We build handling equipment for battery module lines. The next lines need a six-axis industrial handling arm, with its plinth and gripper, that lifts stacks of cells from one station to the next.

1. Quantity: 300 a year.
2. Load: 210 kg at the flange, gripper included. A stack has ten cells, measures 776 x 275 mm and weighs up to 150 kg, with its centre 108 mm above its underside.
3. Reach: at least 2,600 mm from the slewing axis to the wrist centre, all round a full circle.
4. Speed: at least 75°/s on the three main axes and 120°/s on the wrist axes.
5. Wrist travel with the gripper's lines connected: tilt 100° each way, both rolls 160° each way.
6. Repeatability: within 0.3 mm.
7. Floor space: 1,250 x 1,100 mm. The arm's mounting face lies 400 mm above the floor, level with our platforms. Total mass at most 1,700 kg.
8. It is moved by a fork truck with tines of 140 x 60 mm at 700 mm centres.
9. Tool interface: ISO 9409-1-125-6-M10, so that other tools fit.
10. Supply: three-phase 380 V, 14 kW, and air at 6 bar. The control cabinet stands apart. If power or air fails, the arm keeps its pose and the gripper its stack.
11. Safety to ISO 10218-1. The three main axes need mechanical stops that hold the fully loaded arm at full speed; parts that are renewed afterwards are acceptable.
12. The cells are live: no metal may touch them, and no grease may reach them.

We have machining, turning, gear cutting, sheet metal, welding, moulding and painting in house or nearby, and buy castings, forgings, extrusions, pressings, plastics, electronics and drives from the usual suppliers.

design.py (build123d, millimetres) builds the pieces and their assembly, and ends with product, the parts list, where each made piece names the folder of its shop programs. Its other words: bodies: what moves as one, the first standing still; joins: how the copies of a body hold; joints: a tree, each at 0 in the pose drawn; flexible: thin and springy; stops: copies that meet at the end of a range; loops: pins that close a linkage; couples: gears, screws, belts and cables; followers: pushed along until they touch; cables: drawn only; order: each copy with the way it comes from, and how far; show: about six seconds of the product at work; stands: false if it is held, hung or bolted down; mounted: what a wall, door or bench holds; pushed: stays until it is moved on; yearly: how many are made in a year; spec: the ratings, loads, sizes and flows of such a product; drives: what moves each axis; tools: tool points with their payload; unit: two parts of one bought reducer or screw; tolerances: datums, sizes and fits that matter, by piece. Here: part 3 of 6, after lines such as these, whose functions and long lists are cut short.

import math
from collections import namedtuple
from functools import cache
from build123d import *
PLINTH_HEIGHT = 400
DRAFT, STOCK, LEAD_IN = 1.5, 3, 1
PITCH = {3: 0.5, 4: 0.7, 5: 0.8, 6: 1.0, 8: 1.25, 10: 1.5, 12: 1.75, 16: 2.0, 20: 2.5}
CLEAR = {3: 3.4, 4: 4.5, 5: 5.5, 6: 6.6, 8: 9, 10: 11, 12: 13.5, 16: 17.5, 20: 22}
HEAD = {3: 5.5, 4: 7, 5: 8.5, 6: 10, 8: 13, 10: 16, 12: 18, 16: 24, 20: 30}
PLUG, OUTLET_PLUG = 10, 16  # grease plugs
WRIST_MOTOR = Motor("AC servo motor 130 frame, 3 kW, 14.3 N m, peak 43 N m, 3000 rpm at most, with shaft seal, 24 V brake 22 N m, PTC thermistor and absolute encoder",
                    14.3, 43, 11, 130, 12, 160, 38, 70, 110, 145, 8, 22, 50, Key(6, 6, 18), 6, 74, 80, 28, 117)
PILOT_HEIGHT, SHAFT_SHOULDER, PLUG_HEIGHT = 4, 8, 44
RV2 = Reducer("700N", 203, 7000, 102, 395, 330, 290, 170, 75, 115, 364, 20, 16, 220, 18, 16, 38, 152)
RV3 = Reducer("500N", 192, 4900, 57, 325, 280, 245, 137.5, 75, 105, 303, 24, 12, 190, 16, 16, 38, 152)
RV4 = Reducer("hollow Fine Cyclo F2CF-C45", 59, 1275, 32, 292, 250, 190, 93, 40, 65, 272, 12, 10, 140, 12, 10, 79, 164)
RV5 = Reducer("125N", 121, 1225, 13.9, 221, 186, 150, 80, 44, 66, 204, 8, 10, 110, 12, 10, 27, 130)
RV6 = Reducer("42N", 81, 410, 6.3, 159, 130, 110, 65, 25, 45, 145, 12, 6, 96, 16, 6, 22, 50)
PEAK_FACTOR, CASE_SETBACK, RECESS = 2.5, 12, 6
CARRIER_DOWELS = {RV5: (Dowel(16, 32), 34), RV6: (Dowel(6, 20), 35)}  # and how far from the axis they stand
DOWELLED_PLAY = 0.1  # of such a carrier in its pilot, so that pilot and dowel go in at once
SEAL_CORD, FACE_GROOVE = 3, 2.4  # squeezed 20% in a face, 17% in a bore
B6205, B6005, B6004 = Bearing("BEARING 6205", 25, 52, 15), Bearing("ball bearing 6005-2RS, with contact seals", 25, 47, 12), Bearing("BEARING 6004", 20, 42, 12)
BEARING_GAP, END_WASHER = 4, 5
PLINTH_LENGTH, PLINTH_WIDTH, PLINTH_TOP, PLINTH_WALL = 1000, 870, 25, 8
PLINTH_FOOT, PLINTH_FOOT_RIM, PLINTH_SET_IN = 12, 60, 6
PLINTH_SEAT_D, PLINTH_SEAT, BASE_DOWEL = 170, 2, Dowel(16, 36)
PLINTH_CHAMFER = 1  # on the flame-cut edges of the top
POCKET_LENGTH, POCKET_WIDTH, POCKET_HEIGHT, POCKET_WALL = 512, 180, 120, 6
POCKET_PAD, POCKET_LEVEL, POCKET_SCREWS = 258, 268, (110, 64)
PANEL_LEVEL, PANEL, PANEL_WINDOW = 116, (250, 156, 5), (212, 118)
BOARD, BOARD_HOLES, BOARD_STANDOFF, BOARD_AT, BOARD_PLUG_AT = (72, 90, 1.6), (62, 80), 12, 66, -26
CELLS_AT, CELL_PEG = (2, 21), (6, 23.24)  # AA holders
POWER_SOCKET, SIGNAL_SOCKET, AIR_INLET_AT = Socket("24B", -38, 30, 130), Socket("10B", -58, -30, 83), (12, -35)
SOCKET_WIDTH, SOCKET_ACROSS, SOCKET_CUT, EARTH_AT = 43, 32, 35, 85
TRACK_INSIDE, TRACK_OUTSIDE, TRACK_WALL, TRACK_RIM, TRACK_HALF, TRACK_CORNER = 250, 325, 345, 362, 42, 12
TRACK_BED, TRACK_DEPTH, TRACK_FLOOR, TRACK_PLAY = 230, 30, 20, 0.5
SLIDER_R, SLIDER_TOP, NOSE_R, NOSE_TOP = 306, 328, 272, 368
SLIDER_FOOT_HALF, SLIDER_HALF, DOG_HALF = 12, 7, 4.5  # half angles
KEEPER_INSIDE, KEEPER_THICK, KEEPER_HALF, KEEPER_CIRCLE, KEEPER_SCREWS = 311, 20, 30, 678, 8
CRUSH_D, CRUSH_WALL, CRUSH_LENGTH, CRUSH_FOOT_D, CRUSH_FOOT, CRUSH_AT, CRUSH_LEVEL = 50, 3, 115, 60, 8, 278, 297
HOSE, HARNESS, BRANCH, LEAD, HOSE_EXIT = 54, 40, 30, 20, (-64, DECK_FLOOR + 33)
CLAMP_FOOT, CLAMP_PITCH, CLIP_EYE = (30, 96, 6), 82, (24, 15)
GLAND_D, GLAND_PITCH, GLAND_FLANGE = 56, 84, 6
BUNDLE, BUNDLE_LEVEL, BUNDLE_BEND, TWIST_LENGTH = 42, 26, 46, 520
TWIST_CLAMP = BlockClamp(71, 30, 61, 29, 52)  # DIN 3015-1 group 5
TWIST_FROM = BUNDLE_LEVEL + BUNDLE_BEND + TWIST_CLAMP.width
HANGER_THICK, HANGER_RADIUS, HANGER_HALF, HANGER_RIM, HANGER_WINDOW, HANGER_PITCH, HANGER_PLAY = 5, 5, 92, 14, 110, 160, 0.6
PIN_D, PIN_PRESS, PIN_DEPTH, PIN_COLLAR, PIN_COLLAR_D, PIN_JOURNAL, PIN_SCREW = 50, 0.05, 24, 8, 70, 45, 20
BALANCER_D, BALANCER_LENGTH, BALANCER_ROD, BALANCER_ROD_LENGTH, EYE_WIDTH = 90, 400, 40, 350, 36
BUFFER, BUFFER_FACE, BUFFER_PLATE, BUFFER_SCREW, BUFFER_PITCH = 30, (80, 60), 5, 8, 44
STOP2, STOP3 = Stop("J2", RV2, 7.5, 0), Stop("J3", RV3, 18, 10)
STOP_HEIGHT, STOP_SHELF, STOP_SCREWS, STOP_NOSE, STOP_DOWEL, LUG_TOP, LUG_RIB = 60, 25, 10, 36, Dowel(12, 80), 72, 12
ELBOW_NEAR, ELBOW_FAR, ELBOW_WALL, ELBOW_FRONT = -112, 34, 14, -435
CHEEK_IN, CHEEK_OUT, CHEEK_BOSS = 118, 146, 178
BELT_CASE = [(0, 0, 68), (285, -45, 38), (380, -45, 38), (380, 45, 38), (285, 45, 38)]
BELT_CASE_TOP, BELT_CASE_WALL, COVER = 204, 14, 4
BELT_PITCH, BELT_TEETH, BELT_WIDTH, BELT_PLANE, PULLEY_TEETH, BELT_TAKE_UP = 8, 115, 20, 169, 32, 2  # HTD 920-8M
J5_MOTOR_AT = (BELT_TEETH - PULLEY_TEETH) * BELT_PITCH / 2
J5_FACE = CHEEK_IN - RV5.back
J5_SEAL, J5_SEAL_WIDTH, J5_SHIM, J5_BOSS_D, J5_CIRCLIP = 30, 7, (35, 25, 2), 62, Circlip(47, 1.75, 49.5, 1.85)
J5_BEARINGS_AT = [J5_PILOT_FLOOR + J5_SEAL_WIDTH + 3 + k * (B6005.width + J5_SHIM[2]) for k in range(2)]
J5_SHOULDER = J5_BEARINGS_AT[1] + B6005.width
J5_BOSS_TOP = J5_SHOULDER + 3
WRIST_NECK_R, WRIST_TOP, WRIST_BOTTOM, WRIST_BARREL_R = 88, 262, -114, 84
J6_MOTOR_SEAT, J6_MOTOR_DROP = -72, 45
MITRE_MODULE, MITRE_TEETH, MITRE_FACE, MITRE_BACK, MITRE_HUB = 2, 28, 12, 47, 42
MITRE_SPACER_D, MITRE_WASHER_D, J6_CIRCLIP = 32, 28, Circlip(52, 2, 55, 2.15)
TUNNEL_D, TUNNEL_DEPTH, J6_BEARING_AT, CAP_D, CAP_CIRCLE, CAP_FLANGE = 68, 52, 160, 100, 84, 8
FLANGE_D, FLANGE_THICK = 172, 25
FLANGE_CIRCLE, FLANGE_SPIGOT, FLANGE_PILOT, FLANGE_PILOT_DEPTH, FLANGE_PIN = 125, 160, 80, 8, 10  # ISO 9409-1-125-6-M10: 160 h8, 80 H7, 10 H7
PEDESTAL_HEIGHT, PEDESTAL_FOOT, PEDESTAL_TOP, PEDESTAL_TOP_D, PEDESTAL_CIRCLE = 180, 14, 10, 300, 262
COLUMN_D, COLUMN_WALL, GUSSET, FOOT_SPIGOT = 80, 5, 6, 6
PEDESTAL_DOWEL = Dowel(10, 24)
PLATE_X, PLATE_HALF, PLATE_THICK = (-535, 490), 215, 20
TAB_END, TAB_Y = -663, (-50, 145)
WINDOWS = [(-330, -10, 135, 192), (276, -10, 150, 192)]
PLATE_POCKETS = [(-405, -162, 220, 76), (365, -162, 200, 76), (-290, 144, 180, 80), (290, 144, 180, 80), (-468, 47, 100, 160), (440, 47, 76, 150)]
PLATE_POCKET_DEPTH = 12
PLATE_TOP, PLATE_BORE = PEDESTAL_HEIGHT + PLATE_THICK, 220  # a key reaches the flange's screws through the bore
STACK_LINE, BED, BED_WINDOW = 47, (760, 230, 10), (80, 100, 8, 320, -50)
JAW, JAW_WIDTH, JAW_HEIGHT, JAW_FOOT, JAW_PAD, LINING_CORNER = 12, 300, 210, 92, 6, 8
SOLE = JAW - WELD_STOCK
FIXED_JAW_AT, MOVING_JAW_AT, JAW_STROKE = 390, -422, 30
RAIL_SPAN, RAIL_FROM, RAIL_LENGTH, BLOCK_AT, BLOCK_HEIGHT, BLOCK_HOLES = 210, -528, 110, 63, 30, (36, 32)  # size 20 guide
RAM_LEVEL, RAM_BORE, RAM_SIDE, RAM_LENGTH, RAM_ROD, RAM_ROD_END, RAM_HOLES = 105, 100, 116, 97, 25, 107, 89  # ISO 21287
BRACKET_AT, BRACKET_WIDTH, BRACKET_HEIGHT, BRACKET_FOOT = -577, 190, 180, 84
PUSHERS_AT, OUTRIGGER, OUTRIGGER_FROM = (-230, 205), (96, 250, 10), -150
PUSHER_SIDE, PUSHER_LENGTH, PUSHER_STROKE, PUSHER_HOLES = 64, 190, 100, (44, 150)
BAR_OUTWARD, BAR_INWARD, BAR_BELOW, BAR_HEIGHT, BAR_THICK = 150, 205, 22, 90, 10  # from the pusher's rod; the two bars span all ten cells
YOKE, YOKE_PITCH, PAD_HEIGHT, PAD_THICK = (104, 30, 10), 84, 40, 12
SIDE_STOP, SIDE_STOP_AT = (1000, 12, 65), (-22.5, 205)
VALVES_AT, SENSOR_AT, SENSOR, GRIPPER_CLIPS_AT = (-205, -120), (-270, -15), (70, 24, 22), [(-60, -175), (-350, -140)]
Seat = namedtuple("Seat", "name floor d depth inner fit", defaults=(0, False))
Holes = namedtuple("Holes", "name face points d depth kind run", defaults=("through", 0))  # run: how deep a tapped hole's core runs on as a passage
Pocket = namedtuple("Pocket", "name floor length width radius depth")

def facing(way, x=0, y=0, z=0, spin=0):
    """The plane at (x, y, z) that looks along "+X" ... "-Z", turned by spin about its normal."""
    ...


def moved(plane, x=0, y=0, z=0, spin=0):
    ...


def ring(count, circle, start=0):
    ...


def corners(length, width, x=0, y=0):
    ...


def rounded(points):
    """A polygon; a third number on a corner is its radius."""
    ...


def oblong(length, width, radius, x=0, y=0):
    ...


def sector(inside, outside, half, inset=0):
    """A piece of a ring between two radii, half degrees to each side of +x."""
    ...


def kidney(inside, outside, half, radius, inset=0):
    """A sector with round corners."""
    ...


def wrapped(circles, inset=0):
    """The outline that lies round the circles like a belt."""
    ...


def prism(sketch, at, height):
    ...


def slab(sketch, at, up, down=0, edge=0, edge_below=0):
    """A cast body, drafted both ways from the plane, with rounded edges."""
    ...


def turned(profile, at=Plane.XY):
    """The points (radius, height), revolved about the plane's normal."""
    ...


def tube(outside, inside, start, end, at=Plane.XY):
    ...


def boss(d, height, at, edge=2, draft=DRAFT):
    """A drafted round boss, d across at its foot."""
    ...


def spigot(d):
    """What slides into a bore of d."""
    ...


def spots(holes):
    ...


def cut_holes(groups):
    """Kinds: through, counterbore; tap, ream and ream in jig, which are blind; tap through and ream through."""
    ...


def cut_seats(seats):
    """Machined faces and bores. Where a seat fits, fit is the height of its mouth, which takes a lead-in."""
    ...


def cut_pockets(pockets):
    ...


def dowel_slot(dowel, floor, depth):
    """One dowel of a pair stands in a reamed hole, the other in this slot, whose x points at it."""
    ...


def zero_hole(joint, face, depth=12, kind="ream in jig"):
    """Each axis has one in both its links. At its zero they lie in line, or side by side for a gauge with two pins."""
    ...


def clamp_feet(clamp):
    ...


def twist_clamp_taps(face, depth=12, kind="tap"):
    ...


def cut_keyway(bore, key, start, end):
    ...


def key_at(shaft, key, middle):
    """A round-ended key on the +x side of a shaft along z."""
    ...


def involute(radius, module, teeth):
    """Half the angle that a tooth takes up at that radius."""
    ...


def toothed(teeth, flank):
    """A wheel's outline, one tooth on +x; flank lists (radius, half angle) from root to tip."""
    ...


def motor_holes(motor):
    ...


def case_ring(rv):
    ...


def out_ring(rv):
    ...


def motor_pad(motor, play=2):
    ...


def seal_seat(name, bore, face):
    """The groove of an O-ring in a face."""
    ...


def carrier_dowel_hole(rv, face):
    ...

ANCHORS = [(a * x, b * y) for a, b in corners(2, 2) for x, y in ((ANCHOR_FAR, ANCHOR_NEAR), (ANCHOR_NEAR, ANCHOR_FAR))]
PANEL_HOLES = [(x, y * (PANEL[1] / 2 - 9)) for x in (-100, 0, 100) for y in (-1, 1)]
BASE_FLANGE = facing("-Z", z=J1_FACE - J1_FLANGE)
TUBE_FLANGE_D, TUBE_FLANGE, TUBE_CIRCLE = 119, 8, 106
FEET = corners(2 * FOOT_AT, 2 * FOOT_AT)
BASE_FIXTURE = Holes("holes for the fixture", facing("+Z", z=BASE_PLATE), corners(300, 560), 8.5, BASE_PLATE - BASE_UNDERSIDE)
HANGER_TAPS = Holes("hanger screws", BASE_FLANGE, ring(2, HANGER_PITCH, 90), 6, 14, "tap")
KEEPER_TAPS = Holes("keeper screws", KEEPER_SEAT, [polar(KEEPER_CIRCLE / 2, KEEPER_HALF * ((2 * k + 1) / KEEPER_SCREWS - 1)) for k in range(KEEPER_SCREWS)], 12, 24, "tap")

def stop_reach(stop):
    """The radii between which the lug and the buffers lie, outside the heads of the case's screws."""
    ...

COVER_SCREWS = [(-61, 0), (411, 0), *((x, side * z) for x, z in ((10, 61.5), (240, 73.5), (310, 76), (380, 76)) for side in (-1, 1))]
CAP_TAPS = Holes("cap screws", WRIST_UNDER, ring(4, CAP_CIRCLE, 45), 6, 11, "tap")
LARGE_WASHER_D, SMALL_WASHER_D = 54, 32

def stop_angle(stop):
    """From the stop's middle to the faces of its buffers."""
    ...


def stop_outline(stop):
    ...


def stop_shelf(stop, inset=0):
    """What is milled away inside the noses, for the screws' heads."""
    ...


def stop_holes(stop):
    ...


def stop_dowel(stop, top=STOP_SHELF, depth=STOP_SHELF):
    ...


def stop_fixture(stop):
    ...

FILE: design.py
def buffer_taps(stop):
    noses = [Rot(0, 0, side * stop_angle(stop)) * facing(way, sum(stop_reach(stop)) / 2, -side * BUFFER, STOP_HEIGHT / 2).location for side, way in ((-1, "-Y"), (1, "+Y"))]
    return [Holes("buffer screws", Plane(nose), ring(2, BUFFER_PITCH), BUFFER_SCREW, 17, "tap") for nose in noses]


def make_stop(stop):
    with BuildPart() as block:
        extrude(stop_outline(stop), STOP_HEIGHT)
        add(prism(stop_shelf(stop), Plane.XY.offset(STOP_SHELF), STOP_HEIGHT), mode=Mode.SUBTRACT)
        cut_holes([stop_holes(stop), stop_dowel(stop), stop_fixture(stop), *buffer_taps(stop)])
    return block.part


# The slider stands on z = 0 about the J1 axis: a foot that runs under the keeper, a post that meets the crush tubes, and a nose for the turret's dog.
SLIDER_FOOT, SLIDER_POST, SLIDER_NOSE = TRACK_DEPTH - TRACK_PLAY, SLIDER_TOP - TRACK_BED, NOSE_TOP - TRACK_BED


def slider_foot():
    return kidney(TRACK_INSIDE + TRACK_PLAY, TRACK_OUTSIDE - TRACK_PLAY, SLIDER_FOOT_HALF, TRACK_CORNER)


def slider_post(outside, inset=0):
    return sector(TRACK_INSIDE + TRACK_PLAY, outside, SLIDER_HALF, inset)


def make_j1_stop():
    with BuildPart() as slider:
        for plan, height in ((slider_foot(), SLIDER_FOOT), (slider_post(SLIDER_R), SLIDER_POST), (slider_post(NOSE_R), SLIDER_NOSE)):
            extrude(plan, height)
    return slider.part


def make_crush_tube():
    with BuildPart() as pipe:
        add(tube(CRUSH_D, CRUSH_D - 2 * CRUSH_WALL, 0, CRUSH_LENGTH))
    return pipe.part


# The pulleys are drawn with z = 0 at the end of their bore, where the end washer bears.
PULLEY_R, GROOVE, GROOVE_DEPTH, GROOVE_TIP = PULLEY_TEETH * BELT_PITCH / math.pi / 2 - 0.69, 5.3, 3.4, 0.8  # HTD 8M
PULLEY_FACE, PULLEY_RIM, PULLEY_HUB, PULLEY_BOSS = 24, 2, 31, 40
PULLEY_BORES = {"motor": (CHEEK_IN + SHAFT_SHOULDER, CHEEK_IN + WRIST_MOTOR.shaft_length + 0.5), "reducer": (J5_SHOULDER, J5_SHOULDER + WRIST_MOTOR.key.length + 3)}


def pulley_levels(side):
    """Where the bore and the teeth start, and where the teeth end."""
    hub, washer = PULLEY_BORES[side]
    return hub - washer, BELT_PLANE - PULLEY_FACE / 2 - washer, BELT_PLANE + PULLEY_FACE / 2 - washer


PULLEY_CUP = Seat("room for the bearings' boss", facing("-Z", z=J5_BOSS_TOP + 3 - PULLEY_BORES["reducer"][1]), J5_BOSS_D + 4, J5_BOSS_TOP + 3 - J5_SHOULDER, PULLEY_HUB)


def make_pulley(side):
    """The motor's pulley has its rim inboard. The reducer's has it outboard, and is a cup that brings the belt over the bearings."""
    hub, start, end = pulley_levels(side)
    with BuildPart() as pulley:
        with BuildSketch(Plane.XY.offset(start)) as teeth:
            Circle(PULLEY_R)
            with PolarLocations(PULLEY_R - GROOVE_DEPTH + GROOVE / 2, PULLEY_TEETH):
                Circle(GROOVE / 2, mode=Mode.SUBTRACT)
            fillet(teeth.vertices(), GROOVE_TIP)
        extrude(amount=PULLEY_FACE)
        if side == "motor":
            add([tube(2 * PULLEY_R + 9, 0, start - PULLEY_RIM, start), tube(PULLEY_HUB, 0, hub, start)])
            add(tube(SMALL_WASHER_D + 2, 0, 0, end), mode=Mode.SUBTRACT)
        else:
            add([tube(2 * PULLEY_R + 9, 0, end, end + PULLEY_RIM), tube(PULLEY_BOSS, 0, end, 0)])
            add(tube(PULLEY_CUP.d, 0, start, hub), mode=Mode.SUBTRACT)
            cut_seats([PULLEY_CUP])
        add(tube(WRIST_MOTOR.shaft, 0, hub, 0), mode=Mode.SUBTRACT)
        cut_keyway(WRIST_MOTOR.shaft, WRIST_MOTOR.key, hub, 0)
    return pulley.part


MITRE_SPACER = -J6_MOTOR_SEAT - SHAFT_SHOULDER - MITRE_BACK


def make_mitre_spacer():
    """It sets the motor's mitre gear at its mounting distance; an end washer clamps both to the shaft's shoulder."""
    with BuildPart() as spacer:
        add(tube(MITRE_SPACER_D, WRIST_MOTOR.shaft, 0, MITRE_SPACER))
        cut_keyway(WRIST_MOTOR.shaft, WRIST_MOTOR.key, 0, MITRE_SPACER)
    return spacer.part


MITRE_FRONT = 21
LOWER_BEARING_AT = -J6_MOTOR_DROP - MITRE_BACK - B6004.width
J6_SHAFT_TOP = J6_BEARING_AT + B6205.width + 26
# diameter, up to
J6_SHAFT = [(B6004.bore + 0.01, LOWER_BEARING_AT + B6004.width), (WRIST_MOTOR.shaft - 0.02, -J6_MOTOR_DROP - MITRE_FRONT), (26, -12), (30, J6_BEARING_AT),
            (B6205.bore + 0.01, J6_BEARING_AT + B6205.width), (WRIST_MOTOR.shaft - 0.02, J6_SHAFT_TOP)]
J6_KEYS = [-J6_MOTOR_DROP - 34, J6_SHAFT_TOP - 13]
J6_SHAFT_TAP = Holes("end screw", facing("+Z", z=J6_SHAFT_TOP), [(0, 0)], 6, 14, "tap")


def make_j6_shaft():
    starts = [LOWER_BEARING_AT, *(end for _, end in J6_SHAFT)]
    with BuildPart() as shaft:
        add(turned([(0, starts[0]), *((d / 2, z) for (d, end), start in zip(J6_SHAFT, starts) for z in (start, end)), (0, J6_SHAFT_TOP)]))
        ends = shaft.edges().filter_by(GeomType.CIRCLE).sort_by(Axis.Z)
        chamfer([ends[0], ends[-1]], LEAD_IN)
        add([key_at(WRIST_MOTOR.shaft, WRIST_MOTOR.key, z) for z in J6_KEYS], mode=Mode.SUBTRACT)
        cut_holes([J6_SHAFT_TAP])
    return shaft.part


CAP_TOP, CAP_GROOVE = LOWER_BEARING_AT + B6004.width - WRIST_BOTTOM, (7, 4)
CAP_HOLES = Holes("screws", facing("-Z", z=-CAP_FLANGE), CAP_TAPS.points, CLEAR[6], CAP_FLANGE)


def make_bearing_cap():
    pilot, seat, floor = spigot(TUNNEL_D) / 2, B6004.outside / 2, CAP_TOP - B6004.width - 0.5
    with BuildPart() as cap:
        add(turned([(0, -CAP_FLANGE), (CAP_D / 2 - 1, -CAP_FLANGE), (CAP_D / 2, 1 - CAP_FLANGE), (CAP_D / 2, 0), (pilot, 0), (pilot, CAP_TOP - 2), (pilot - 1, CAP_TOP),
                    (seat + 0.5, CAP_TOP), (seat, CAP_TOP - 0.5), (seat, floor), (17.5, floor), (17.5, floor - 3), (0, floor - 3)]))
        add(tube(TUNNEL_D + 2, TUNNEL_D - 5, CAP_GROOVE[0], sum(CAP_GROOVE)), mode=Mode.SUBTRACT)
        cut_holes([CAP_HOLES])
    return cap.part


FLANGE_SINKS = Holes("counterbores", Plane.XY, out_ring(RV6), 11, 8, "counterbore")
FLANGE_HOLES = Holes("carrier screws", Plane.XY.offset(-FLANGE_SINKS.depth), out_ring(RV6), CLEAR[RV6.out_screw], FLANGE_THICK - FLANGE_SINKS.depth - RECESS)

FLANGE_TAPS = Holes("tool screws", Plane.XY, ring(6, FLANGE_CIRCLE, 30), 10, FLANGE_THICK, "tap through")
FLANGE_PIN_HOLE = Holes("tool pin", Plane.XY, [(FLANGE_CIRCLE / 2, 0)], FLANGE_PIN, 12, "ream")
FLANGE_PLUG = Holes("J6 grease outlet", Plane.XY.offset(-FLANGE_PILOT_DEPTH), [(0, 0)], PLUG, FLANGE_THICK - RECESS - FLANGE_PILOT_DEPTH, "tap through")
FLANGE_DOWEL_HOLE = carrier_dowel_hole(RV6, FLANGE_PLUG.face)._replace(kind="ream through")
FLANGE_ZERO = zero_hole("J6", facing("+Y", 0, FLANGE_D / 2, -(FLANGE_THICK + FLANGE_PILOT_DEPTH) / 2))


def make_tool_flange():
    """ISO 9409-1-125-6-M10; z = 0 is the tool's face."""
    rim, step, pilot, recess, depth = FLANGE_D / 2, FLANGE_SPIGOT / 2, FLANGE_PILOT / 2, RV6.carrier / 2, -FLANGE_PILOT_DEPTH
    with BuildPart() as flange:
        add(turned([(0, depth), (0, RECESS - FLANGE_THICK), (recess, RECESS - FLANGE_THICK), (recess, 0.5 - FLANGE_THICK), (recess + 0.5, -FLANGE_THICK), (rim - 1, -FLANGE_THICK),
                    (rim, 1 - FLANGE_THICK), (rim, depth - 1), (rim - 1, depth), (step, depth), (step, -1), (step - 1, 0), (pilot + 0.5, 0), (pilot, -0.5), (pilot, depth)]))
        cut_holes([FLANGE_SINKS, FLANGE_HOLES, FLANGE_TAPS, FLANGE_PIN_HOLE, FLANGE_PLUG, FLANGE_DOWEL_HOLE, FLANGE_ZERO])
    return flange.part


# ================================================================ plates
# A plate lies on z = 0: its outline, its thickness, the openings that are cut with it, and the holes and pockets that are made after.
Plate = namedtuple("Plate", "outline thick openings holes pockets", defaults=((), (), ()))


def disc(d, x=0, y=0):
    return Face(Wire.make_circle(d / 2, Plane((x, y, 0))))


def discs(d, points):
    return [disc(d, x, y) for x, y in points]


def tapped(name, thick, points, size):
    return Holes(name, Plane.XY.offset(thick), points, size, thick, "tap through")


def drilled(name, thick, points, size):
    return Holes(name, Plane.XY.offset(thick), points, CLEAR[size], thick)


def sunk(name, thick, points, size):
    return Holes(name, Plane.XY.offset(thick), points, size, thick, "countersink")


def make_plate(plate):
    with BuildPart() as piece:
        with BuildSketch():
            add(plate.outline)
            if plate.openings:
                add(list(plate.openings), mode=Mode.SUBTRACT)
        extrude(amount=plate.thick)
        cut_pockets(plate.pockets)
        cut_holes([holes for holes in plate.holes if holes.kind != "countersink"])
        for holes in plate.holes:
            if holes.kind == "countersink":
                with Locations(*spots(holes)):
                    CounterSinkHole(CLEAR[holes.d] / 2, 1.12 * holes.d, counter_sink_angle=90)
    return piece.part


WALL_HEIGHT = PLINTH_HEIGHT + PLINTH_SEAT - PLINTH_TOP - PLINTH_FOOT
WALL_X, WALL_Y = PLINTH_LENGTH / 2 - PLINTH_SET_IN, PLINTH_WIDTH / 2 - PLINTH_SET_IN
# The seats of the base's feet are milled in one plane once the plinth is welded.
PLINTH_FACE = Plane.XY.offset(PLINTH_TOP - PLINTH_SEAT)
PLINTH_SEATS = [Seat("seat of a foot", moved(PLINTH_FACE, x, y), PLINTH_SEAT_D, PLINTH_SEAT) for x, y in FEET]
PLINTH_DOWELS = Holes("dowels", PLINTH_FACE, FEET[::2], BASE_DOWEL.d, PLINTH_FACE.origin.Z, "ream through")
PLINTH_FIXTURE = BASE_FIXTURE._replace(face=Plane.XY.offset(PLINTH_TOP), depth=PLINTH_TOP)
PLINTH_TOP_PLATE = Plate(oblong(PLINTH_LENGTH, PLINTH_WIDTH, 5), PLINTH_TOP, [disc(300)], [tapped("base screws", PLINTH_FACE.origin.Z, ANCHORS, 20), PLINTH_DOWELS])
PLINTH_SIDE_FIXTURE = ring(2, 800)  # holes for the fixture
PLINTH_SIDE = Plate(oblong(2 * WALL_X, WALL_HEIGHT, 0), PLINTH_WALL, discs(PLINTH_FIXTURE.d, PLINTH_SIDE_FIXTURE))
PLINTH_END = Plate(oblong(2 * (WALL_Y - PLINTH_WALL), WALL_HEIGHT, 0), PLINTH_WALL)
FLOOR_ANCHORS = [(x, side * (WALL_Y + 34)) for x in (-450, -150, 150, 450) for side in (-1, 1)]
PLINTH_FOOT_FIXTURE = PLINTH_FIXTURE._replace(face=Plane.XY.offset(PLINTH_FOOT), points=corners(800, 806), depth=PLINTH_FOOT)  # inside the walls
PLINTH_FOOT_PLATE = Plate(oblong(PLINTH_LENGTH + 2 * PLINTH_FOOT_RIM, PLINTH_WIDTH + 2 * PLINTH_FOOT_RIM, 20), PLINTH_FOOT,
                          [oblong(PLINTH_LENGTH - 100, PLINTH_WIDTH - 100, 40), *discs(CLEAR[20], FLOOR_ANCHORS)], [PLINTH_FOOT_FIXTURE])

SOCKETS = (POWER_SOCKET, SIGNAL_SOCKET)
SOCKET_WINDOWS = [oblong(socket.pitch - 18, SOCKET_CUT, 3, socket.x, socket.y) for socket in SOCKETS]
SOCKET_TAPS = tapped("socket screws", PANEL[2], [point for socket in SOCKETS for point in corners(socket.pitch, SOCKET_ACROSS, socket.x, socket.y)], 4)
STANDOFFS = Holes("standoffs", Plane.XY.offset(PANEL[2]), corners(*BOARD_HOLES, BOARD_AT), 4.2, PANEL[2])
CONNECTOR_PLATE = Plate(oblong(*PANEL[:2], 8), PANEL[2], [*SOCKET_WINDOWS, disc(16.5, *AIR_INLET_AT), *discs(CLEAR[6], PANEL_HOLES)], [SOCKET_TAPS, STANDOFFS])
BATTERY_BOARD = Plate(oblong(*BOARD[:2], 2), BOARD[2], discs(3.2, corners(*BOARD_HOLES)) + discs(2.64, [(x + side * CELL_PEG[0], side * CELL_PEG[1]) for x in CELLS_AT for side in (-1, 1)]))
LARGE_WASHER, SMALL_WASHER = (Plate(disc(d), END_WASHER, [disc(CLEAR[screw])]) for d, screw in ((LARGE_WASHER_D, 12), (SMALL_WASHER_D, 6)))
MITRE_WASHER = Plate(disc(MITRE_WASHER_D), END_WASHER, (), [sunk("end screw", END_WASHER, [(0, 0)], WRIST_MOTOR.end_screw)])
KEEPER = Plate(kidney(KEEPER_INSIDE, TRACK_RIM, KEEPER_HALF, 5), KEEPER_THICK, (), [drilled("screws", KEEPER_THICK, KEEPER_TAPS.points, KEEPER_TAPS.d)])
CRUSH_TUBE_FOOT = Plate(disc(CRUSH_FOOT_D), CRUSH_FOOT, [disc(CLEAR[10])])
BELT_COVER = Plate(wrapped(BELT_CASE, 0.5), COVER, discs(CLEAR[5], COVER_SCREWS))

POCKET_ACCESS = 32


def make_plinth_top():
    with BuildPart() as top:
        add(make_plate(PLINTH_TOP_PLATE))
        faces = top.faces().sort_by(Axis.Z)
        chamfer([*faces[0].outer_wire().edges(), *faces[-1].outer_wire().edges()], PLINTH_CHAMFER)
        cut_seats(PLINTH_SEATS)
        cut_holes([PLINTH_FIXTURE])
    return top.part


def make_fork_pocket():
    """Rectangular tube 180 x 120 x 6 along x; its face y = 0 lies on the base."""
    section = facing("+X", -POCKET_LENGTH / 2, -POCKET_WIDTH / 2)
    with BuildPart() as pocket:
        with BuildSketch(section):
            RectangleRounded(POCKET_WIDTH, POCKET_HEIGHT, 2 * POCKET_WALL)
            RectangleRounded(POCKET_WIDTH - 2 * POCKET_WALL, POCKET_HEIGHT - 2 * POCKET_WALL, POCKET_WALL, mode=Mode.SUBTRACT)
        extrude(amount=POCKET_LENGTH)
        cut_holes(POCKET_HOLES)
    return pocket.part


POCKET_HOLES = [Holes("screws", facing("+Y"), corners(*POCKET_SCREWS), CLEAR[16], POCKET_WALL + 1),
                Holes("ways for the key", facing("-Y", y=-POCKET_WIDTH), corners(*POCKET_SCREWS), POCKET_ACCESS, POCKET_WALL + 1)]

# The hanger's foot lies on z = 0, round the cable tube's flange, which centres it.
HANGER_BORE, HANGER_BEND_AT = TUBE_FLANGE_D + HANGER_PLAY, HANGER_RADIUS - TWIST_CLAMP.level
HANGER_SILL = BASE_FLANGE.origin.Z - TWIST_FROM
HANGER_DROP = HANGER_SILL + TWIST_CLAMP.width
HANGER_FACE = facing("+X", -TWIST_CLAMP.level, 0, (HANGER_SILL + HANGER_DROP) / 2)
HANGER_CLAMP_TAPS = twist_clamp_taps(HANGER_FACE, HANGER_THICK, "tap through")


def hanger_outline(back, corner=0):
    """Seen along z, from the foot's nose to x = back."""
    nose = HANGER_BORE / 2 + HANGER_RIM
    return rounded([(nose, -HANGER_HALF, nose), (nose, HANGER_HALF, nose), (back, HANGER_HALF, corner), (back, -HANGER_HALF, corner)])


def make_clamp_hanger():
    inside, outside = -TWIST_CLAMP.level, -TWIST_CLAMP.level - HANGER_THICK
    section = rounded([(HANGER_HALF, 0), (HANGER_HALF, HANGER_THICK), (inside, HANGER_THICK, HANGER_RADIUS), (inside, HANGER_DROP), (outside, HANGER_DROP),
                       (outside, 0, HANGER_RADIUS + HANGER_THICK)])
    with BuildPart() as hanger:
        extrude(facing("-Y") * section, HANGER_HALF, both=True)
        extrude(hanger_outline(outside), HANGER_DROP, mode=Mode.INTERSECT)
        fillet(hanger.edges().filter_by(Axis.X).group_by(Axis.Z)[-1], TWIST_CLAMP.width)
        add(tube(HANGER_BORE, 0, 0, HANGER_THICK), mode=Mode.SUBTRACT)
        add(prism(oblong(HANGER_WINDOW, 2 * HANGER_SILL, HANGER_RIM), facing("+X"), outside), mode=Mode.SUBTRACT)
        cut_holes([drilled("screws", HANGER_THICK, HANGER_TAPS.points, HANGER_TAPS.d), HANGER_CLAMP_TAPS])
    return hanger.part


# ================================================================ gripper
COLUMN_HEIGHT = PEDESTAL_HEIGHT - PEDESTAL_FOOT - PEDESTAL_TOP
FOOT_HOLES = drilled("flange screws", PEDESTAL_FOOT, FLANGE_TAPS.points, 10)
FOOT_PIN_HOLE = Holes("flange pin", facing("-Z"), FLANGE_PIN_HOLE.points, FLANGE_PIN + 0.1, PEDESTAL_FOOT)
PEDESTAL_SCREWS = ring(12, PEDESTAL_CIRCLE, 15)
PEDESTAL_DOWELS = ring(2, PEDESTAL_CIRCLE)
PEDESTAL_DISC = Plate(disc(PEDESTAL_TOP_D), PEDESTAL_TOP, [disc(40), *discs(26, FLANGE_TAPS.points), *discs(CLEAR[10], PEDESTAL_SCREWS)],
                      [Holes("dowel", Plane.XY.offset(PEDESTAL_TOP), PEDESTAL_DOWELS[:1], PEDESTAL_DOWEL.d, PEDESTAL_TOP, "ream through")],
                      [dowel_slot(PEDESTAL_DOWEL, facing("+Z", *PEDESTAL_DOWELS[1], -0.5), PEDESTAL_TOP + 0.5)])
PEDESTAL_GUSSET = Plate(rounded([(COLUMN_D / 2, 0), (FLANGE_D / 2 - 6, 0), (PEDESTAL_TOP_D / 2 - 6, COLUMN_HEIGHT), (COLUMN_D / 2, COLUMN_HEIGHT)]), GUSSET)


def make_pedestal_foot():
    rim, pilot = FLANGE_D / 2, spigot(FLANGE_PILOT) / 2
    with BuildPart() as foot:
        add(turned([(0, -FOOT_SPIGOT), (pilot - 1, -FOOT_SPIGOT), (pilot, 1 - FOOT_SPIGOT), (pilot, 0), (rim, 0), (rim, PEDESTAL_FOOT - 1), (rim - 1, PEDESTAL_FOOT), (0, PEDESTAL_FOOT)]))
        cut_holes([FOOT_HOLES, FOOT_PIN_HOLE])
    return foot.part


def make_pedestal_column():
    with BuildPart() as column:
        with BuildSketch():
            Circle(COLUMN_D / 2)
            Circle(COLUMN_D / 2 - COLUMN_WALL, mode=Mode.SUBTRACT)
        extrude(amount=COLUMN_HEIGHT)
    return column.part


# A jaw and the ram's bracket are welded angles: the upright's face is x = 0, the foot runs toward +x.
JAW_SCREWS = [point for side in (-1, 1) for point in corners(*BLOCK_HOLES, BLOCK_AT, side * RAIL_SPAN / 2)]
BRACKET_SCREWS = corners(34, 140, 46)
RAM_OVER_JAW = RAM_LEVEL - BLOCK_HEIGHT - SOLE
FIXED_JAW = facing("+Z", FIXED_JAW_AT, STACK_LINE, PLATE_TOP)
MOVING_JAW = facing("+Z", MOVING_JAW_AT, STACK_LINE, PLATE_TOP + BLOCK_HEIGHT, 180)
BRACKET = facing("+Z", BRACKET_AT, STACK_LINE, PLATE_TOP, 180)
RAM = facing("+X", BRACKET_AT, STACK_LINE, PLATE_TOP + RAM_LEVEL)
JAW_SOLE = Plate(oblong(JAW_FOOT, JAW_WIDTH, 0, JAW_FOOT / 2), SOLE, (), [drilled("screws", SOLE, JAW_SCREWS, 5)])
JAW_UPRIGHT = Plate(rounded([(-JAW_WIDTH / 2, 0), (JAW_WIDTH / 2, 0), (JAW_WIDTH / 2, JAW_HEIGHT - SOLE, 6), (-JAW_WIDTH / 2, JAW_HEIGHT - SOLE, 6)]), JAW, (), [sunk("ram screw", JAW, [(0, RAM_OVER_JAW)], 12)])
JAW_GUSSET = Plate(rounded([(JAW, SOLE), (JAW_FOOT, SOLE), (JAW_FOOT, 60, 20), (JAW + 54, JAW_HEIGHT - 8, 6), (JAW, JAW_HEIGHT - 8)]), GUSSET)
JAW_LINING = Plate(oblong(JAW_WIDTH - 40, JAW_HEIGHT - 40, LINING_CORNER, 0, JAW_HEIGHT / 2 - 8), JAW_PAD, [disc(30, 0, RAM_OVER_JAW)])
BRACKET_SOLE = Plate(oblong(BRACKET_FOOT, BRACKET_WIDTH, 0, BRACKET_FOOT / 2), SOLE, (), [drilled("screws", SOLE, BRACKET_SCREWS, 8)])
RAM_SCREWS = corners(RAM_HOLES, RAM_HOLES, 0, RAM_LEVEL - SOLE)
BRACKET_UPRIGHT = Plate(rounded([(-BRACKET_WIDTH / 2, 0), (BRACKET_WIDTH / 2, 0), (BRACKET_WIDTH / 2, BRACKET_HEIGHT - SOLE, 6), (-BRACKET_WIDTH / 2, BRACKET_HEIGHT - SOLE, 6)]), JAW, (), [drilled("ram screws", JAW, RAM_SCREWS, 10)])
BRACKET_GUSSET = Plate(rounded([(JAW, SOLE), (BRACKET_FOOT, SOLE), (BRACKET_FOOT, 40, 20), (JAW + 20, BRACKET_HEIGHT - 8, 6), (JAW, BRACKET_HEIGHT - 8)]), GUSSET)


def upright(at):
    return moved(at, JAW, 0, SOLE).location * facing("-X", spin=180).location


def gussets(at, width):
    return [at.location * facing("-Y", y=side * (width / 2 - GUSSET / 2 - 4) + GUSSET / 2).location for side in (-1, 1)]


def seen_from(at, points):
    return [tuple(at.from_local_coords(point))[:2] for point in points]


RAILS = [facing("+Z", RAIL_FROM + RAIL_LENGTH / 2, STACK_LINE + side * RAIL_SPAN / 2, PLATE_TOP) for side in (-1, 1)]
BLOCKS = [facing("+Z", MOVING_JAW_AT - BLOCK_AT, rail.origin.Y, PLATE_TOP) for rail in RAILS]
RAIL_HOLES = [(-30, 0), (30, 0)]
BED_AT, BED_SCREWS = facing("+Z", 0, STACK_LINE, PLATE_TOP), corners(340, BED[1] - 40)
OUTRIGGERS = [facing("+Z", x, OUTRIGGER_FROM, PLATE_TOP) for x in PUSHERS_AT]
OUTRIGGER_SCREWS = corners(70, 30, 0, -30)
PUSHER_SCREWS = corners(*PUSHER_HOLES, 0, -60 - PUSHER_LENGTH / 2)
PUSHER_ROD_END, PUSHER_LEVEL = 16, OUTRIGGER[2] + PUSHER_SIDE / 2
PUSHERS = [Plane(at.location * facing("+Y", 0, -60 - PUSHER_LENGTH, PUSHER_LEVEL, 180).location) for at in OUTRIGGERS]
SIDE_STOP_FOOT = facing("+Z", *SIDE_STOP_AT, PLATE_TOP)
SIDE_STOP_TAPS = Holes("screws", facing("-Z"), [(0, 0), *((side * x, 0) for side in (-1, 1) for x in (200, 365, 405, 445, 485))], 6, 18, "tap")
SENSOR_FACE, SENSOR_SCREWS = facing("-Z", *SENSOR_AT, PEDESTAL_HEIGHT), [(18, 0), (29, 0)]
GRIPPER_CLIPS = [facing("-Z", x, y, PEDESTAL_HEIGHT) for x, y in GRIPPER_CLIPS_AT]
VALVES, VALVE_SCREWS = facing("-Z", *VALVES_AT, PEDESTAL_HEIGHT), [(-44, 0), (44, 0)]
GRIPPER_PLATE = Plate(
    rounded([(PLATE_X[0], -PLATE_HALF, 5), (PLATE_X[1], -PLATE_HALF, 5), (PLATE_X[1], PLATE_HALF, 5), (PLATE_X[0], PLATE_HALF, 5), (PLATE_X[0], TAB_Y[1], 8),
             (TAB_END, TAB_Y[1], 5), (TAB_END, TAB_Y[0], 5), (PLATE_X[0], TAB_Y[0], 8)]),
    PLATE_THICK, [disc(PLATE_BORE), *(oblong(length, width, 10, x, y) for x, y, length, width in WINDOWS)],
    [tapped("pedestal screws", PLATE_THICK, PEDESTAL_SCREWS, 10),
     tapped("bracket and outrigger screws", PLATE_THICK, seen_from(BRACKET, BRACKET_SCREWS) + [p for at in OUTRIGGERS for p in seen_from(at, OUTRIGGER_SCREWS)], 8),
     tapped("jaw, rail and valve screws", PLATE_THICK, seen_from(FIXED_JAW, JAW_SCREWS) + [p for at in RAILS for p in seen_from(at, RAIL_HOLES)] + seen_from(VALVES, VALVE_SCREWS), 5),
     tapped("bed and sensor screws", PLATE_THICK, seen_from(BED_AT, BED_SCREWS) + seen_from(SENSOR_FACE, SENSOR_SCREWS), 4),
     tapped("clamp screws", PLATE_THICK, GRIPPER_CLIPS_AT, 6), drilled("side stop screws", PLATE_THICK, seen_from(SIDE_STOP_FOOT, SIDE_STOP_TAPS.points), 6),
     Holes("dowels", Plane.XY.offset(PLATE_THICK), PEDESTAL_DOWELS, PEDESTAL_DOWEL.d, PLATE_THICK, "ream through")],
    [Pocket("pocket", facing("+Z", x, y, PLATE_THICK - PLATE_POCKET_DEPTH), length, width, 10, PLATE_POCKET_DEPTH) for x, y, length, width in PLATE_POCKETS])
# No metal lies in a face that touches the cells: the bed's screws are sunk 3 under it, and the pads are bonded.
BED_SINKS = Holes("counterbores", Plane.XY.offset(BED[2]), BED_SCREWS, 8, 7, "counterbore")
BED_HOLES = drilled("screws", BED[2] - BED_SINKS.depth, BED_SCREWS, 4)
INSULATING_BED = Plate(oblong(*BED[:2], 8), BED[2], [oblong(*BED_WINDOW[:3], side * BED_WINDOW[3], BED_WINDOW[4]) for side in (-1, 1)], [BED_SINKS, BED_HOLES])
OUTRIGGER_PLATE = Plate(rounded([(OUTRIGGER[0] / 2, 0, 5), (-OUTRIGGER[0] / 2, 0, 5), (-OUTRIGGER[0] / 2, -OUTRIGGER[1], 16), (OUTRIGGER[0] / 2, -OUTRIGGER[1], 16)]),
                        OUTRIGGER[2], (), [drilled("screws", OUTRIGGER[2], OUTRIGGER_SCREWS + PUSHER_SCREWS, 8)])
BAR_MIDDLE, YOKE_SCREWS = (BAR_INWARD - BAR_OUTWARD) / 2, ring(2, YOKE_PITCH)
PUSHER_BAR = Plate(oblong(BAR_OUTWARD + BAR_INWARD, BAR_HEIGHT, 4, BAR_MIDDLE, BAR_HEIGHT / 2 - BAR_BELOW), BAR_THICK, (), [tapped("yoke screws", BAR_THICK, YOKE_SCREWS, 6)])
PUSHER_PAD = Plate(oblong(BAR_OUTWARD + BAR_INWARD, PAD_HEIGHT, 6), PAD_THICK)


def make_side_stop():
    with BuildPart() as rib:
        Box(*SIDE_STOP, align=(Align.CENTER, Align.CENTER, Align.MIN))
        cut_holes([SIDE_STOP_TAPS])
    return rib.part


# ================================================================ bought parts
def tap(face, points, size, depth):
    return Holes("", face, points, size, depth, "tap")


def threads(*groups):
    return [{"male": False, "d": h.d, "pitch": PITCH[h.d], "from": tuple(at.origin), "to": tuple(at.offset(-h.depth).origin)} for h in groups for at in spots(h)]


def hexagon(across):
    return rounded(ring(6, across / math.cos(math.pi / 6)))


@cache
def make_screw(standard, size, length):
    key = {3: 2.5, 4: 3, 5: 4, 6: 5, 8: 6, 10: 8, 12: 10, 16: 14, 20: 17}[size]
    radius, head = size / 2, HEAD[size] / 2
    tip = [(0, -length), (radius - 0.5, -length), (radius, 0.5 - length)]
    with BuildPart() as screw:
        if standard == "ISO4762":
            add(turned([*tip, (radius, 0), (head, 0), (head, 0.9 * size), (head - 0.1 * size, size), (0, size)]))
            add(prism(hexagon(key), Plane.XY.offset(0.45 * size), size), mode=Mode.SUBTRACT)
        else:
            add(turned([*tip, (radius, -0.62 * size), (1.12 * size, 0), (0, 0)] if standard == "ISO10642" else [*tip, (radius, 0), (0, 0)]))
            add(prism(hexagon(size / 2), Plane.XY.offset(-0.4 * size), size), mode=Mode.SUBTRACT)
    return screw.part


@cache
def make_ring(outside, inside, height):
    """Washers, lip seals and standoffs."""
    with BuildPart() as piece:
        add(tube(outside, inside, 0, height))
    return piece.part


def raceway(bearing, play):
    """Where the two rings meet; in all but the J6 shaft's bearings the row of balls is drawn on the inner one."""
    radius, middle = (bearing.bore + 0.32 * (bearing.outside - bearing.bore)) / 2 + play, bearing.width / 2
    balls = [(radius, middle - 3), (radius + 3, middle), (radius, middle + 3)] * (bearing not in (B6205, B6004))
    return [(radius, 0), *balls, (radius, bearing.width)]


def make_bearing_ring(bearing, inner):
    radius = (bearing.bore if inner else bearing.outside) / 2
    with BuildPart() as piece:
        add(turned([(radius, 0), *raceway(bearing, 0 if inner else 0.05), (radius, bearing.width)]))
    return piece.part


def make_o_ring(bore, cord=SEAL_CORD):
    with BuildPart() as seal:
        Torus((bore + cord) / 2, cord / 2)
    return seal.part


def make_circlip(circlip):
    with BuildPart() as clip:
        extrude(sector(circlip.bore / 2 - 3.5, circlip.groove / 2, 168), circlip.thick)
    return clip.part


def make_buffer():
    with BuildPart() as buffer:
        extrude(oblong(*BUFFER_FACE, 4), BUFFER)
        fillet(buffer.edges().group_by(Axis.Z)[-1], 2)
        screws_at = ring(2, BUFFER_PITCH)
        cut_holes([drilled("", BUFFER_PLATE, screws_at, BUFFER_SCREW), Holes("", Plane.XY.offset(BUFFER), screws_at, HEAD[BUFFER_SCREW] + 1, BUFFER - BUFFER_PLATE, "counterbore")])
    return buffer.part


def make_grommet(hole, bore, length, lip):
    """It lines a hole for the cables; where its bore is their size, it grips them."""
    seat, inside = hole / 2 + 0.3, bore / 2
    with BuildPart() as grommet:
        add(turned([(inside, 0), (seat, 0), (seat, length - 2), (seat - 2, length), (inside, length)]))
        if lip:
            add(tube(hole + 2 * lip, bore, -4, 0))
    return grommet.part


def make_earth_lug():
    with BuildPart() as lug:
        extrude(oblong(24, 11, 3, 6), 1)
        add(tube(7, 5, 9, 18, facing("+X", z=3.7)))
        Hole(3.2)
    return lug.part


def make_nut(size, across, height, insert=0):
    with BuildPart() as nut:
        extrude(hexagon(across), height)
        add(tube(across - 1.5, 0, 0, height + insert))
        Hole(size / 2)
    return nut.part


def make_dowel(d, length):
    with BuildPart() as dowel:
        add(turned([(0, 0), (d / 2 - 1, 0), (d / 2, 1), (d / 2, length - 1), (d / 2 - 1, length), (0, length)]))
    return dowel.part


def make_key():
    with BuildPart() as key:
        add(key_at(WRIST_MOTOR.shaft, WRIST_MOTOR.key, 0))
    return key.part


def motor_levels(motor):
    """Where the rotor's core starts, where the brake starts, and where the two plugs stand."""
    core = motor.flange + 10
    return core, core + motor.rotor_length + 14, motor.body - motor.plug / 2 - 8, motor.body + motor.cap / 2


def plug(d, foot, level):
    return turned([(0, -4), (d / 2, -4), (d / 2, 14), (d / 2 - 3, 14), (d / 2 - 3, 20), (d / 2, 20), (d / 2, 36), (d / 2 - 5, PLUG_HEIGHT), (0, PLUG_HEIGHT)], facing("+X", foot, 0, level))


@cache
def make_motor(motor):
    """Housing and stator: the flange bears on z = 0, the shaft points to -z."""
    core, brake, power, _ = motor_levels(motor)
    side, notch = motor.frame / 2 - 2, motor.circle / math.sqrt(8) - HEAD[motor.screw] / 2 - 4
    quarter = [(side, notch - 6, 4), (notch + 4, notch - 2, 6), (notch - 2, notch + 4, 6), (notch - 6, side, 4)]
    with BuildPart() as housing:
        extrude(motor_pad(motor, 0), motor.flange)
        extrude(rounded([(*Vector(x, y).rotate(Axis.Z, 90 * k), r)[:2] + (r,) for k in range(4) for x, y, r in quarter]), motor.body)
        add([tube(spigot(motor.pilot), 0, -PILOT_HEIGHT, 0), plug(motor.plug, side, power)])
        for x, y in corners(2 * notch - 16, 2 * notch - 16):  # tie bolts
            add(tube(motor.screw + 2, 0, 0, 6, facing("+Z", x, y, motor.body)))
            add(prism(hexagon(motor.screw / 2 + 1), facing("+Z", x, y, motor.body + 2), 4), mode=Mode.SUBTRACT)
        add([tube(motor.shaft + 7.2, 0, -PILOT_HEIGHT, brake), tube(motor.rotor_d + 1.2, 0, core - 2, core + motor.rotor_length + 2), tube(motor.rotor_d, 0, brake, motor.body - 4),
             tube(14, 0, brake, motor.body)], mode=Mode.SUBTRACT)
        cut_holes([drilled("", motor.flange, motor_holes(motor), motor.screw)])
    return housing.part


def shaft_tap(motor):
    return tap(facing("-Z", z=-motor.shaft_length), [(0, 0)], motor.end_screw, 2.4 * motor.end_screw)


@cache
def make_rotor(motor):
    core = motor_levels(motor)[0]
    with BuildPart() as rotor:
        add([tube(motor.shaft - 0.02, 0, -motor.shaft_length, 0), tube(motor.shaft + 7, 0, -SHAFT_SHOULDER, motor.body - 6), tube(12, 0, 0, motor.body + 14),
             tube(motor.rotor_d, 0, core, core + motor.rotor_length), key_at(motor.shaft, motor.key, 3 + motor.key.length / 2 - motor.shaft_length)])
        cut_holes([shaft_tap(motor)])
    return rotor.part


@cache
def make_brake(motor):
    with BuildPart() as brake:
        add(tube(motor.rotor_d, motor.shaft + 7.2, motor_levels(motor)[1], motor.body - 4))
    return brake.part


@cache
def make_encoder(motor):
    with BuildPart() as encoder:
        add(slab(oblong(motor.cap_d, motor.cap_d, motor.cap_d / 3), Plane.XY.offset(motor.body), motor.cap, edge=6))
        add(plug(motor.plug - 8, motor.cap_d / 2, motor_levels(motor)[3]))
        add(tube(12.2, 0, motor.body, motor.body + 16), mode=Mode.SUBTRACT)
    return encoder.part


def carrier_profile(rv, play):
    """The carrier's outside: its two main bearings, and the ring of pins between them."""
    radius, waist = rv.carrier / 2 + play, rv.carrier * 11 / 24 + play
    return [(radius, 0.4 * rv.length + play), (waist, 0.4 * rv.length + play), (waist, 0.7 * rv.length - play), (radius, 0.7 * rv.length - play), (radius, rv.length)]


def case_holes(rv):
    return Holes("", facing("+Z", z=rv.back), case_ring(rv), *((rv.case_screw, rv.back - rv.front, "tap through") if rv is RV5 else (CLEAR[rv.case_screw], rv.back - rv.front)))


def seal_level(rv):
    return rv.back + 8


def make_reducer_case(rv):
    body = spigot(rv.body) / 2
    with BuildPart() as case:
        add(turned([(rv.carrier / 2 + 0.2, CASE_SETBACK), *carrier_profile(rv, 0.2), (body - 1, rv.length), (body, rv.length - 1), (body, rv.back), (rv.flange / 2, rv.back),
                    (rv.flange / 2, rv.front), (body, rv.front), (body, CASE_SETBACK)]))
        add(tube(rv.body + 2, rv.body - 5, seal_level(rv) - 2, seal_level(rv) + 2), mode=Mode.SUBTRACT)
        cut_holes([case_holes(rv), *(stop_dowel(stop, rv.back, rv.back - rv.front) for stop in (STOP2, STOP3) if stop.rv is rv)])
    return case.part


THROUGH_BOLTS = {RV4: 80, RV5: 64}  # where the heads of the screws through these carriers bear
PLANET_ROOM = {RV2: (58, 28), RV3: (58, 28), RV6: (34, 8)}


def carrier_taps(rv):
    return tap(facing("-Z"), out_ring(rv), rv.out_screw, 1.75 * rv.out_screw)


def make_reducer_carrier(rv):
    pilot = rv.carrier - DOWELLED_PLAY if rv in CARRIER_DOWELS else spigot(rv.carrier)
    with BuildPart() as carrier:
        add(turned([(rv.bore / 2, 0), (rv.carrier / 2 - 1, 0), (pilot / 2, 1), *carrier_profile(rv, (pilot - rv.carrier) / 2), (rv.bore / 2, rv.length)]))
        cut_seats([seal_seat("", rv.face_seal, facing("-Z"))])
        if rv in PLANET_ROOM:
            add(tube(PLANET_ROOM[rv][0], 0, rv.length - PLANET_ROOM[rv][1], rv.length), mode=Mode.SUBTRACT)
        if rv in CARRIER_DOWELS:
            cut_holes([carrier_dowel_hole(rv, facing("-Z"))])
        if rv in THROUGH_BOLTS:
            cut_holes([drilled("", rv.length, out_ring(rv), rv.out_screw), Holes("", Plane.XY.offset(rv.length), out_ring(rv), 17.5, rv.length - THROUGH_BOLTS[rv], "counterbore")])
        else:
            cut_holes([carrier_taps(rv)])
    return carrier.part


def sleeve_taps(stage, rv):
    return Holes("", Plane.XY.offset(stage.seat), ring(stage.count, stage.circle), stage.screw, stage.seat - rv.length - 1, "tap through")

def make_input_sleeve(stage, rv):
    shoulder = stage.seat + stage.width + BEARING_GAP
    with BuildPart() as sleeve:
        for d, start, end in ((rv.bore - 1, 30, stage.seat), (stage.flange, rv.length + 1, stage.seat), (stage.hub - 0.02, stage.seat, shoulder),
                              (stage.bearing.bore, shoulder, shoulder + stage.bearing.width)):
            add(tube(d, stage.tube + 4, start, end))
        cut_holes([sleeve_taps(stage, rv)])
    return sleeve.part


# sleeve diameter, depth of the bore, length of the sleeve, sun diameter, length in all
MAIN_INPUT, J6_INPUT = (56, 63, 72, 37, 112), (32, 27, 37, 21, 70)


def make_input_gear(motor, sizes):
    sleeve, bore, sleeve_length, sun, length = sizes
    with BuildPart() as gear:
        add([tube(sleeve, 0, 0, sleeve_length), tube(sun, 0, 0, length)])
        add([tube(motor.shaft, 0, 0, bore), tube(CLEAR[motor.end_screw], 0, 0, length)], mode=Mode.SUBTRACT)
        cut_keyway(motor.shaft, motor.key, 0, bore)
    return gear.part


J5_SHAFT_END, J5_KEY = PULLEY_BORES["reducer"][1] - 0.5 - J5_FACE, sum(PULLEY_BORES["reducer"]) / 2 - J5_FACE
J5_SHAFT_TAP = tap(Plane.XY.offset(J5_SHAFT_END), [(0, 0)], 6, 14)


def make_j5_input_shaft():
    bearings, pulley = J5_BEARINGS_AT[0] - J5_FACE, J5_SHOULDER - J5_FACE
    with BuildPart() as shaft:
        add([tube(RV5.bore - 1, 0, 16, bearings), tube(B6005.bore, 0, bearings, pulley - 0.5), tube(WRIST_MOTOR.shaft - 0.02, 0, bearings, J5_SHAFT_END),
             turned([(0, RV5.length + 1), (J5_SEAL / 2 - 1, RV5.length + 1), (J5_SEAL / 2, RV5.length + 3), (J5_SEAL / 2, bearings), (0, bearings)])])
        add(key_at(WRIST_MOTOR.shaft, WRIST_MOTOR.key, J5_KEY), mode=Mode.SUBTRACT)
        cut_holes([J5_SHAFT_TAP])
    return shaft.part


MITRE_SET_SCREW = Holes("", facing("-X", -MITRE_HUB / 2, 0, 39), [(0, 0)], 6, (MITRE_HUB - WRIST_MOTOR.shaft) / 2 + 0.5, "tap through")


@cache
def make_mitre_gear():
    """The apex of its pitch cone is the origin."""
    pitch, slant = MITRE_MODULE * MITRE_TEETH / 2, math.sqrt(0.5)
    cone, flank = pitch / slant, []
    for height in (-1.25 * MITRE_MODULE, 0, MITRE_MODULE):
        radius, half = pitch + height * slant, involute(cone + height, MITRE_MODULE, MITRE_TEETH / slant) * (cone + height)
        flank.append((radius * pitch / (pitch - height * slant), half / radius))
    toe = 2 * pitch * (1 - MITRE_FACE / cone)
    with BuildPart() as gear:
        loft([Plane.XY.offset(z) * toothed(MITRE_TEETH, [(r * z / pitch, a) for r, a in flank]) for z in (15, MITRE_BACK + 1)], ruled=True)
        add(turned([(0, MITRE_FRONT), (toe - MITRE_FRONT, MITRE_FRONT), (toe - 16, 16), (2 * pitch - 22, 22), (2 * pitch - 32, 32), (MITRE_HUB / 2, 32),
                    (MITRE_HUB / 2, MITRE_BACK - 2), (13.4, MITRE_BACK - 2), (13.4, MITRE_BACK), (0, MITRE_BACK)]), mode=Mode.INTERSECT)
        Hole(WRIST_MOTOR.shaft / 2)
        cut_keyway(WRIST_MOTOR.shaft, WRIST_MOTOR.key, 0, MITRE_BACK)
        cut_holes([MITRE_SET_SCREW])
    return gear.part


def make_belt():
    spans = [(0, 0, PULLEY_R), (J5_MOTOR_AT, 0, PULLEY_R)]
    with BuildPart() as belt:
        extrude(wrapped(spans, -2.6) - wrapped(spans), BELT_WIDTH / 2, both=True)
    return belt.part


def eye():
    return tube(84, PIN_JOURNAL, -EYE_WIDTH / 2, EYE_WIDTH / 2, facing("+Y"))


def make_balancer_barrel():
    with BuildPart() as barrel:
        add(turned([(0, 34), (EYE_WIDTH / 2 - 1, 34), (EYE_WIDTH / 2 - 1, 48), (BALANCER_D / 2, 54, 10), (BALANCER_D / 2, BALANCER_LENGTH, 4), (BALANCER_ROD / 2 + 0.05, BALANCER_LENGTH),
                    (BALANCER_ROD / 2 + 0.05, BALANCER_LENGTH - 50), (BALANCER_D / 2 - 10, BALANCER_LENGTH - 50), (BALANCER_D / 2 - 10, 72), (0, 72)]))
        add([eye(), boss(26, 26, facing("+Y", 0, BALANCER_D / 2 - 6, 110))])
    return barrel.part


def make_balancer_rod():
    with BuildPart() as rod:
        add(turned([(0, -34), (0, -BALANCER_ROD_LENGTH), (BALANCER_D / 2 - 10.05, -BALANCER_ROD_LENGTH), (BALANCER_D / 2 - 10.05, 14 - BALANCER_ROD_LENGTH),
                    (BALANCER_ROD / 2, 14 - BALANCER_ROD_LENGTH), (BALANCER_ROD / 2, -54), (EYE_WIDTH / 2 - 1, -48), (EYE_WIDTH / 2 - 1, -34)]))
        add(eye())
    return rod.part


def make_hose_clamp(clamp):
    axis = facing("+X", z=clamp.level)
    with BuildPart() as holder:
        add(prism(oblong(*CLAMP_FOOT), facing("+Z", spin=clamp.spin), CLAMP_FOOT[2]))
        extrude(oblong(CLAMP_FOOT[0] - 2, CLAMP_FOOT[0] - 2, 3), clamp.level - clamp.bore / 2 - 1)
        add(tube(clamp.outside, clamp.bore, -clamp.width / 2, clamp.width / 2, axis))
        cut_holes([drilled("", CLAMP_FOOT[2], clamp_feet(clamp), 6)])
    return holder.part


def make_twist_clamp():
    with BuildPart() as block:
        extrude(oblong(TWIST_CLAMP.length, TWIST_CLAMP.width, 3), TWIST_CLAMP.height)
        add(tube(BUNDLE, 0, -TWIST_CLAMP.width / 2, TWIST_CLAMP.width / 2, facing("+Y", z=TWIST_CLAMP.level)), mode=Mode.SUBTRACT)
        cut_holes([drilled("", TWIST_CLAMP.height, HANGER_CLAMP_TAPS.points, HANGER_CLAMP_TAPS.d)])
    return block.part


def make_hose_clip(width):
    """Its band is drawn tight round the hose."""
    with BuildPart() as clip:
        extrude(oblong(14, 34, 3, 0, 9), 3)
        add(tube(LEAD + 7, LEAD, -width / 2, width / 2, facing("+X", 0, *CLIP_EYE)))
        cut_holes([drilled("", 3, [(0, 0)], 6)])
    return clip.part


def make_gland():
    """It grips the conduit, and lines the cast hole."""
    collar = (0, 0, GLAND_D / 2 + 8)
    with BuildPart() as gland:
        extrude(wrapped([(GLAND_PITCH / 2, 0, 9), collar, (-GLAND_PITCH / 2, 0, 9), collar]), GLAND_FLANGE)
        add(tube(GLAND_D, 0, -ELBOW_WALL, 30))
        Hole(HARNESS / 2)
        cut_holes([drilled("", GLAND_FLANGE, ring(2, GLAND_PITCH), 6)])
    return gland.part


def make_socket(socket):
    with BuildPart() as housing:
        extrude(oblong(socket.pitch + 10, SOCKET_WIDTH, 4), 4)
        extrude(oblong(socket.pitch - 11, SOCKET_WIDTH, 5), 28)
        extrude(oblong(socket.pitch - 19, SOCKET_CUT - 1, 3), -22)
        add(prism(oblong(socket.pitch - 19, SOCKET_CUT, 3), Plane.XY.offset(12), 20), mode=Mode.SUBTRACT)
        cut_holes([drilled("", 4, corners(socket.pitch, SOCKET_ACROSS), 4)])
    return housing.part


def make_air_inlet():
    with BuildPart() as union:
        extrude(hexagon(22), 8)
        add(tube(16, 0, -20, 22))
        Hole(4)
    return union.part


PISTON_AT, RAM_PISTON, PUSHER_BORE, PUSHER_ROD = 26, 20, 50, 20
REED_SWITCH = (6, 28, 5)
RAM_TAPS = tap(facing("-Z"), corners(RAM_HOLES, RAM_HOLES), 10, 17)
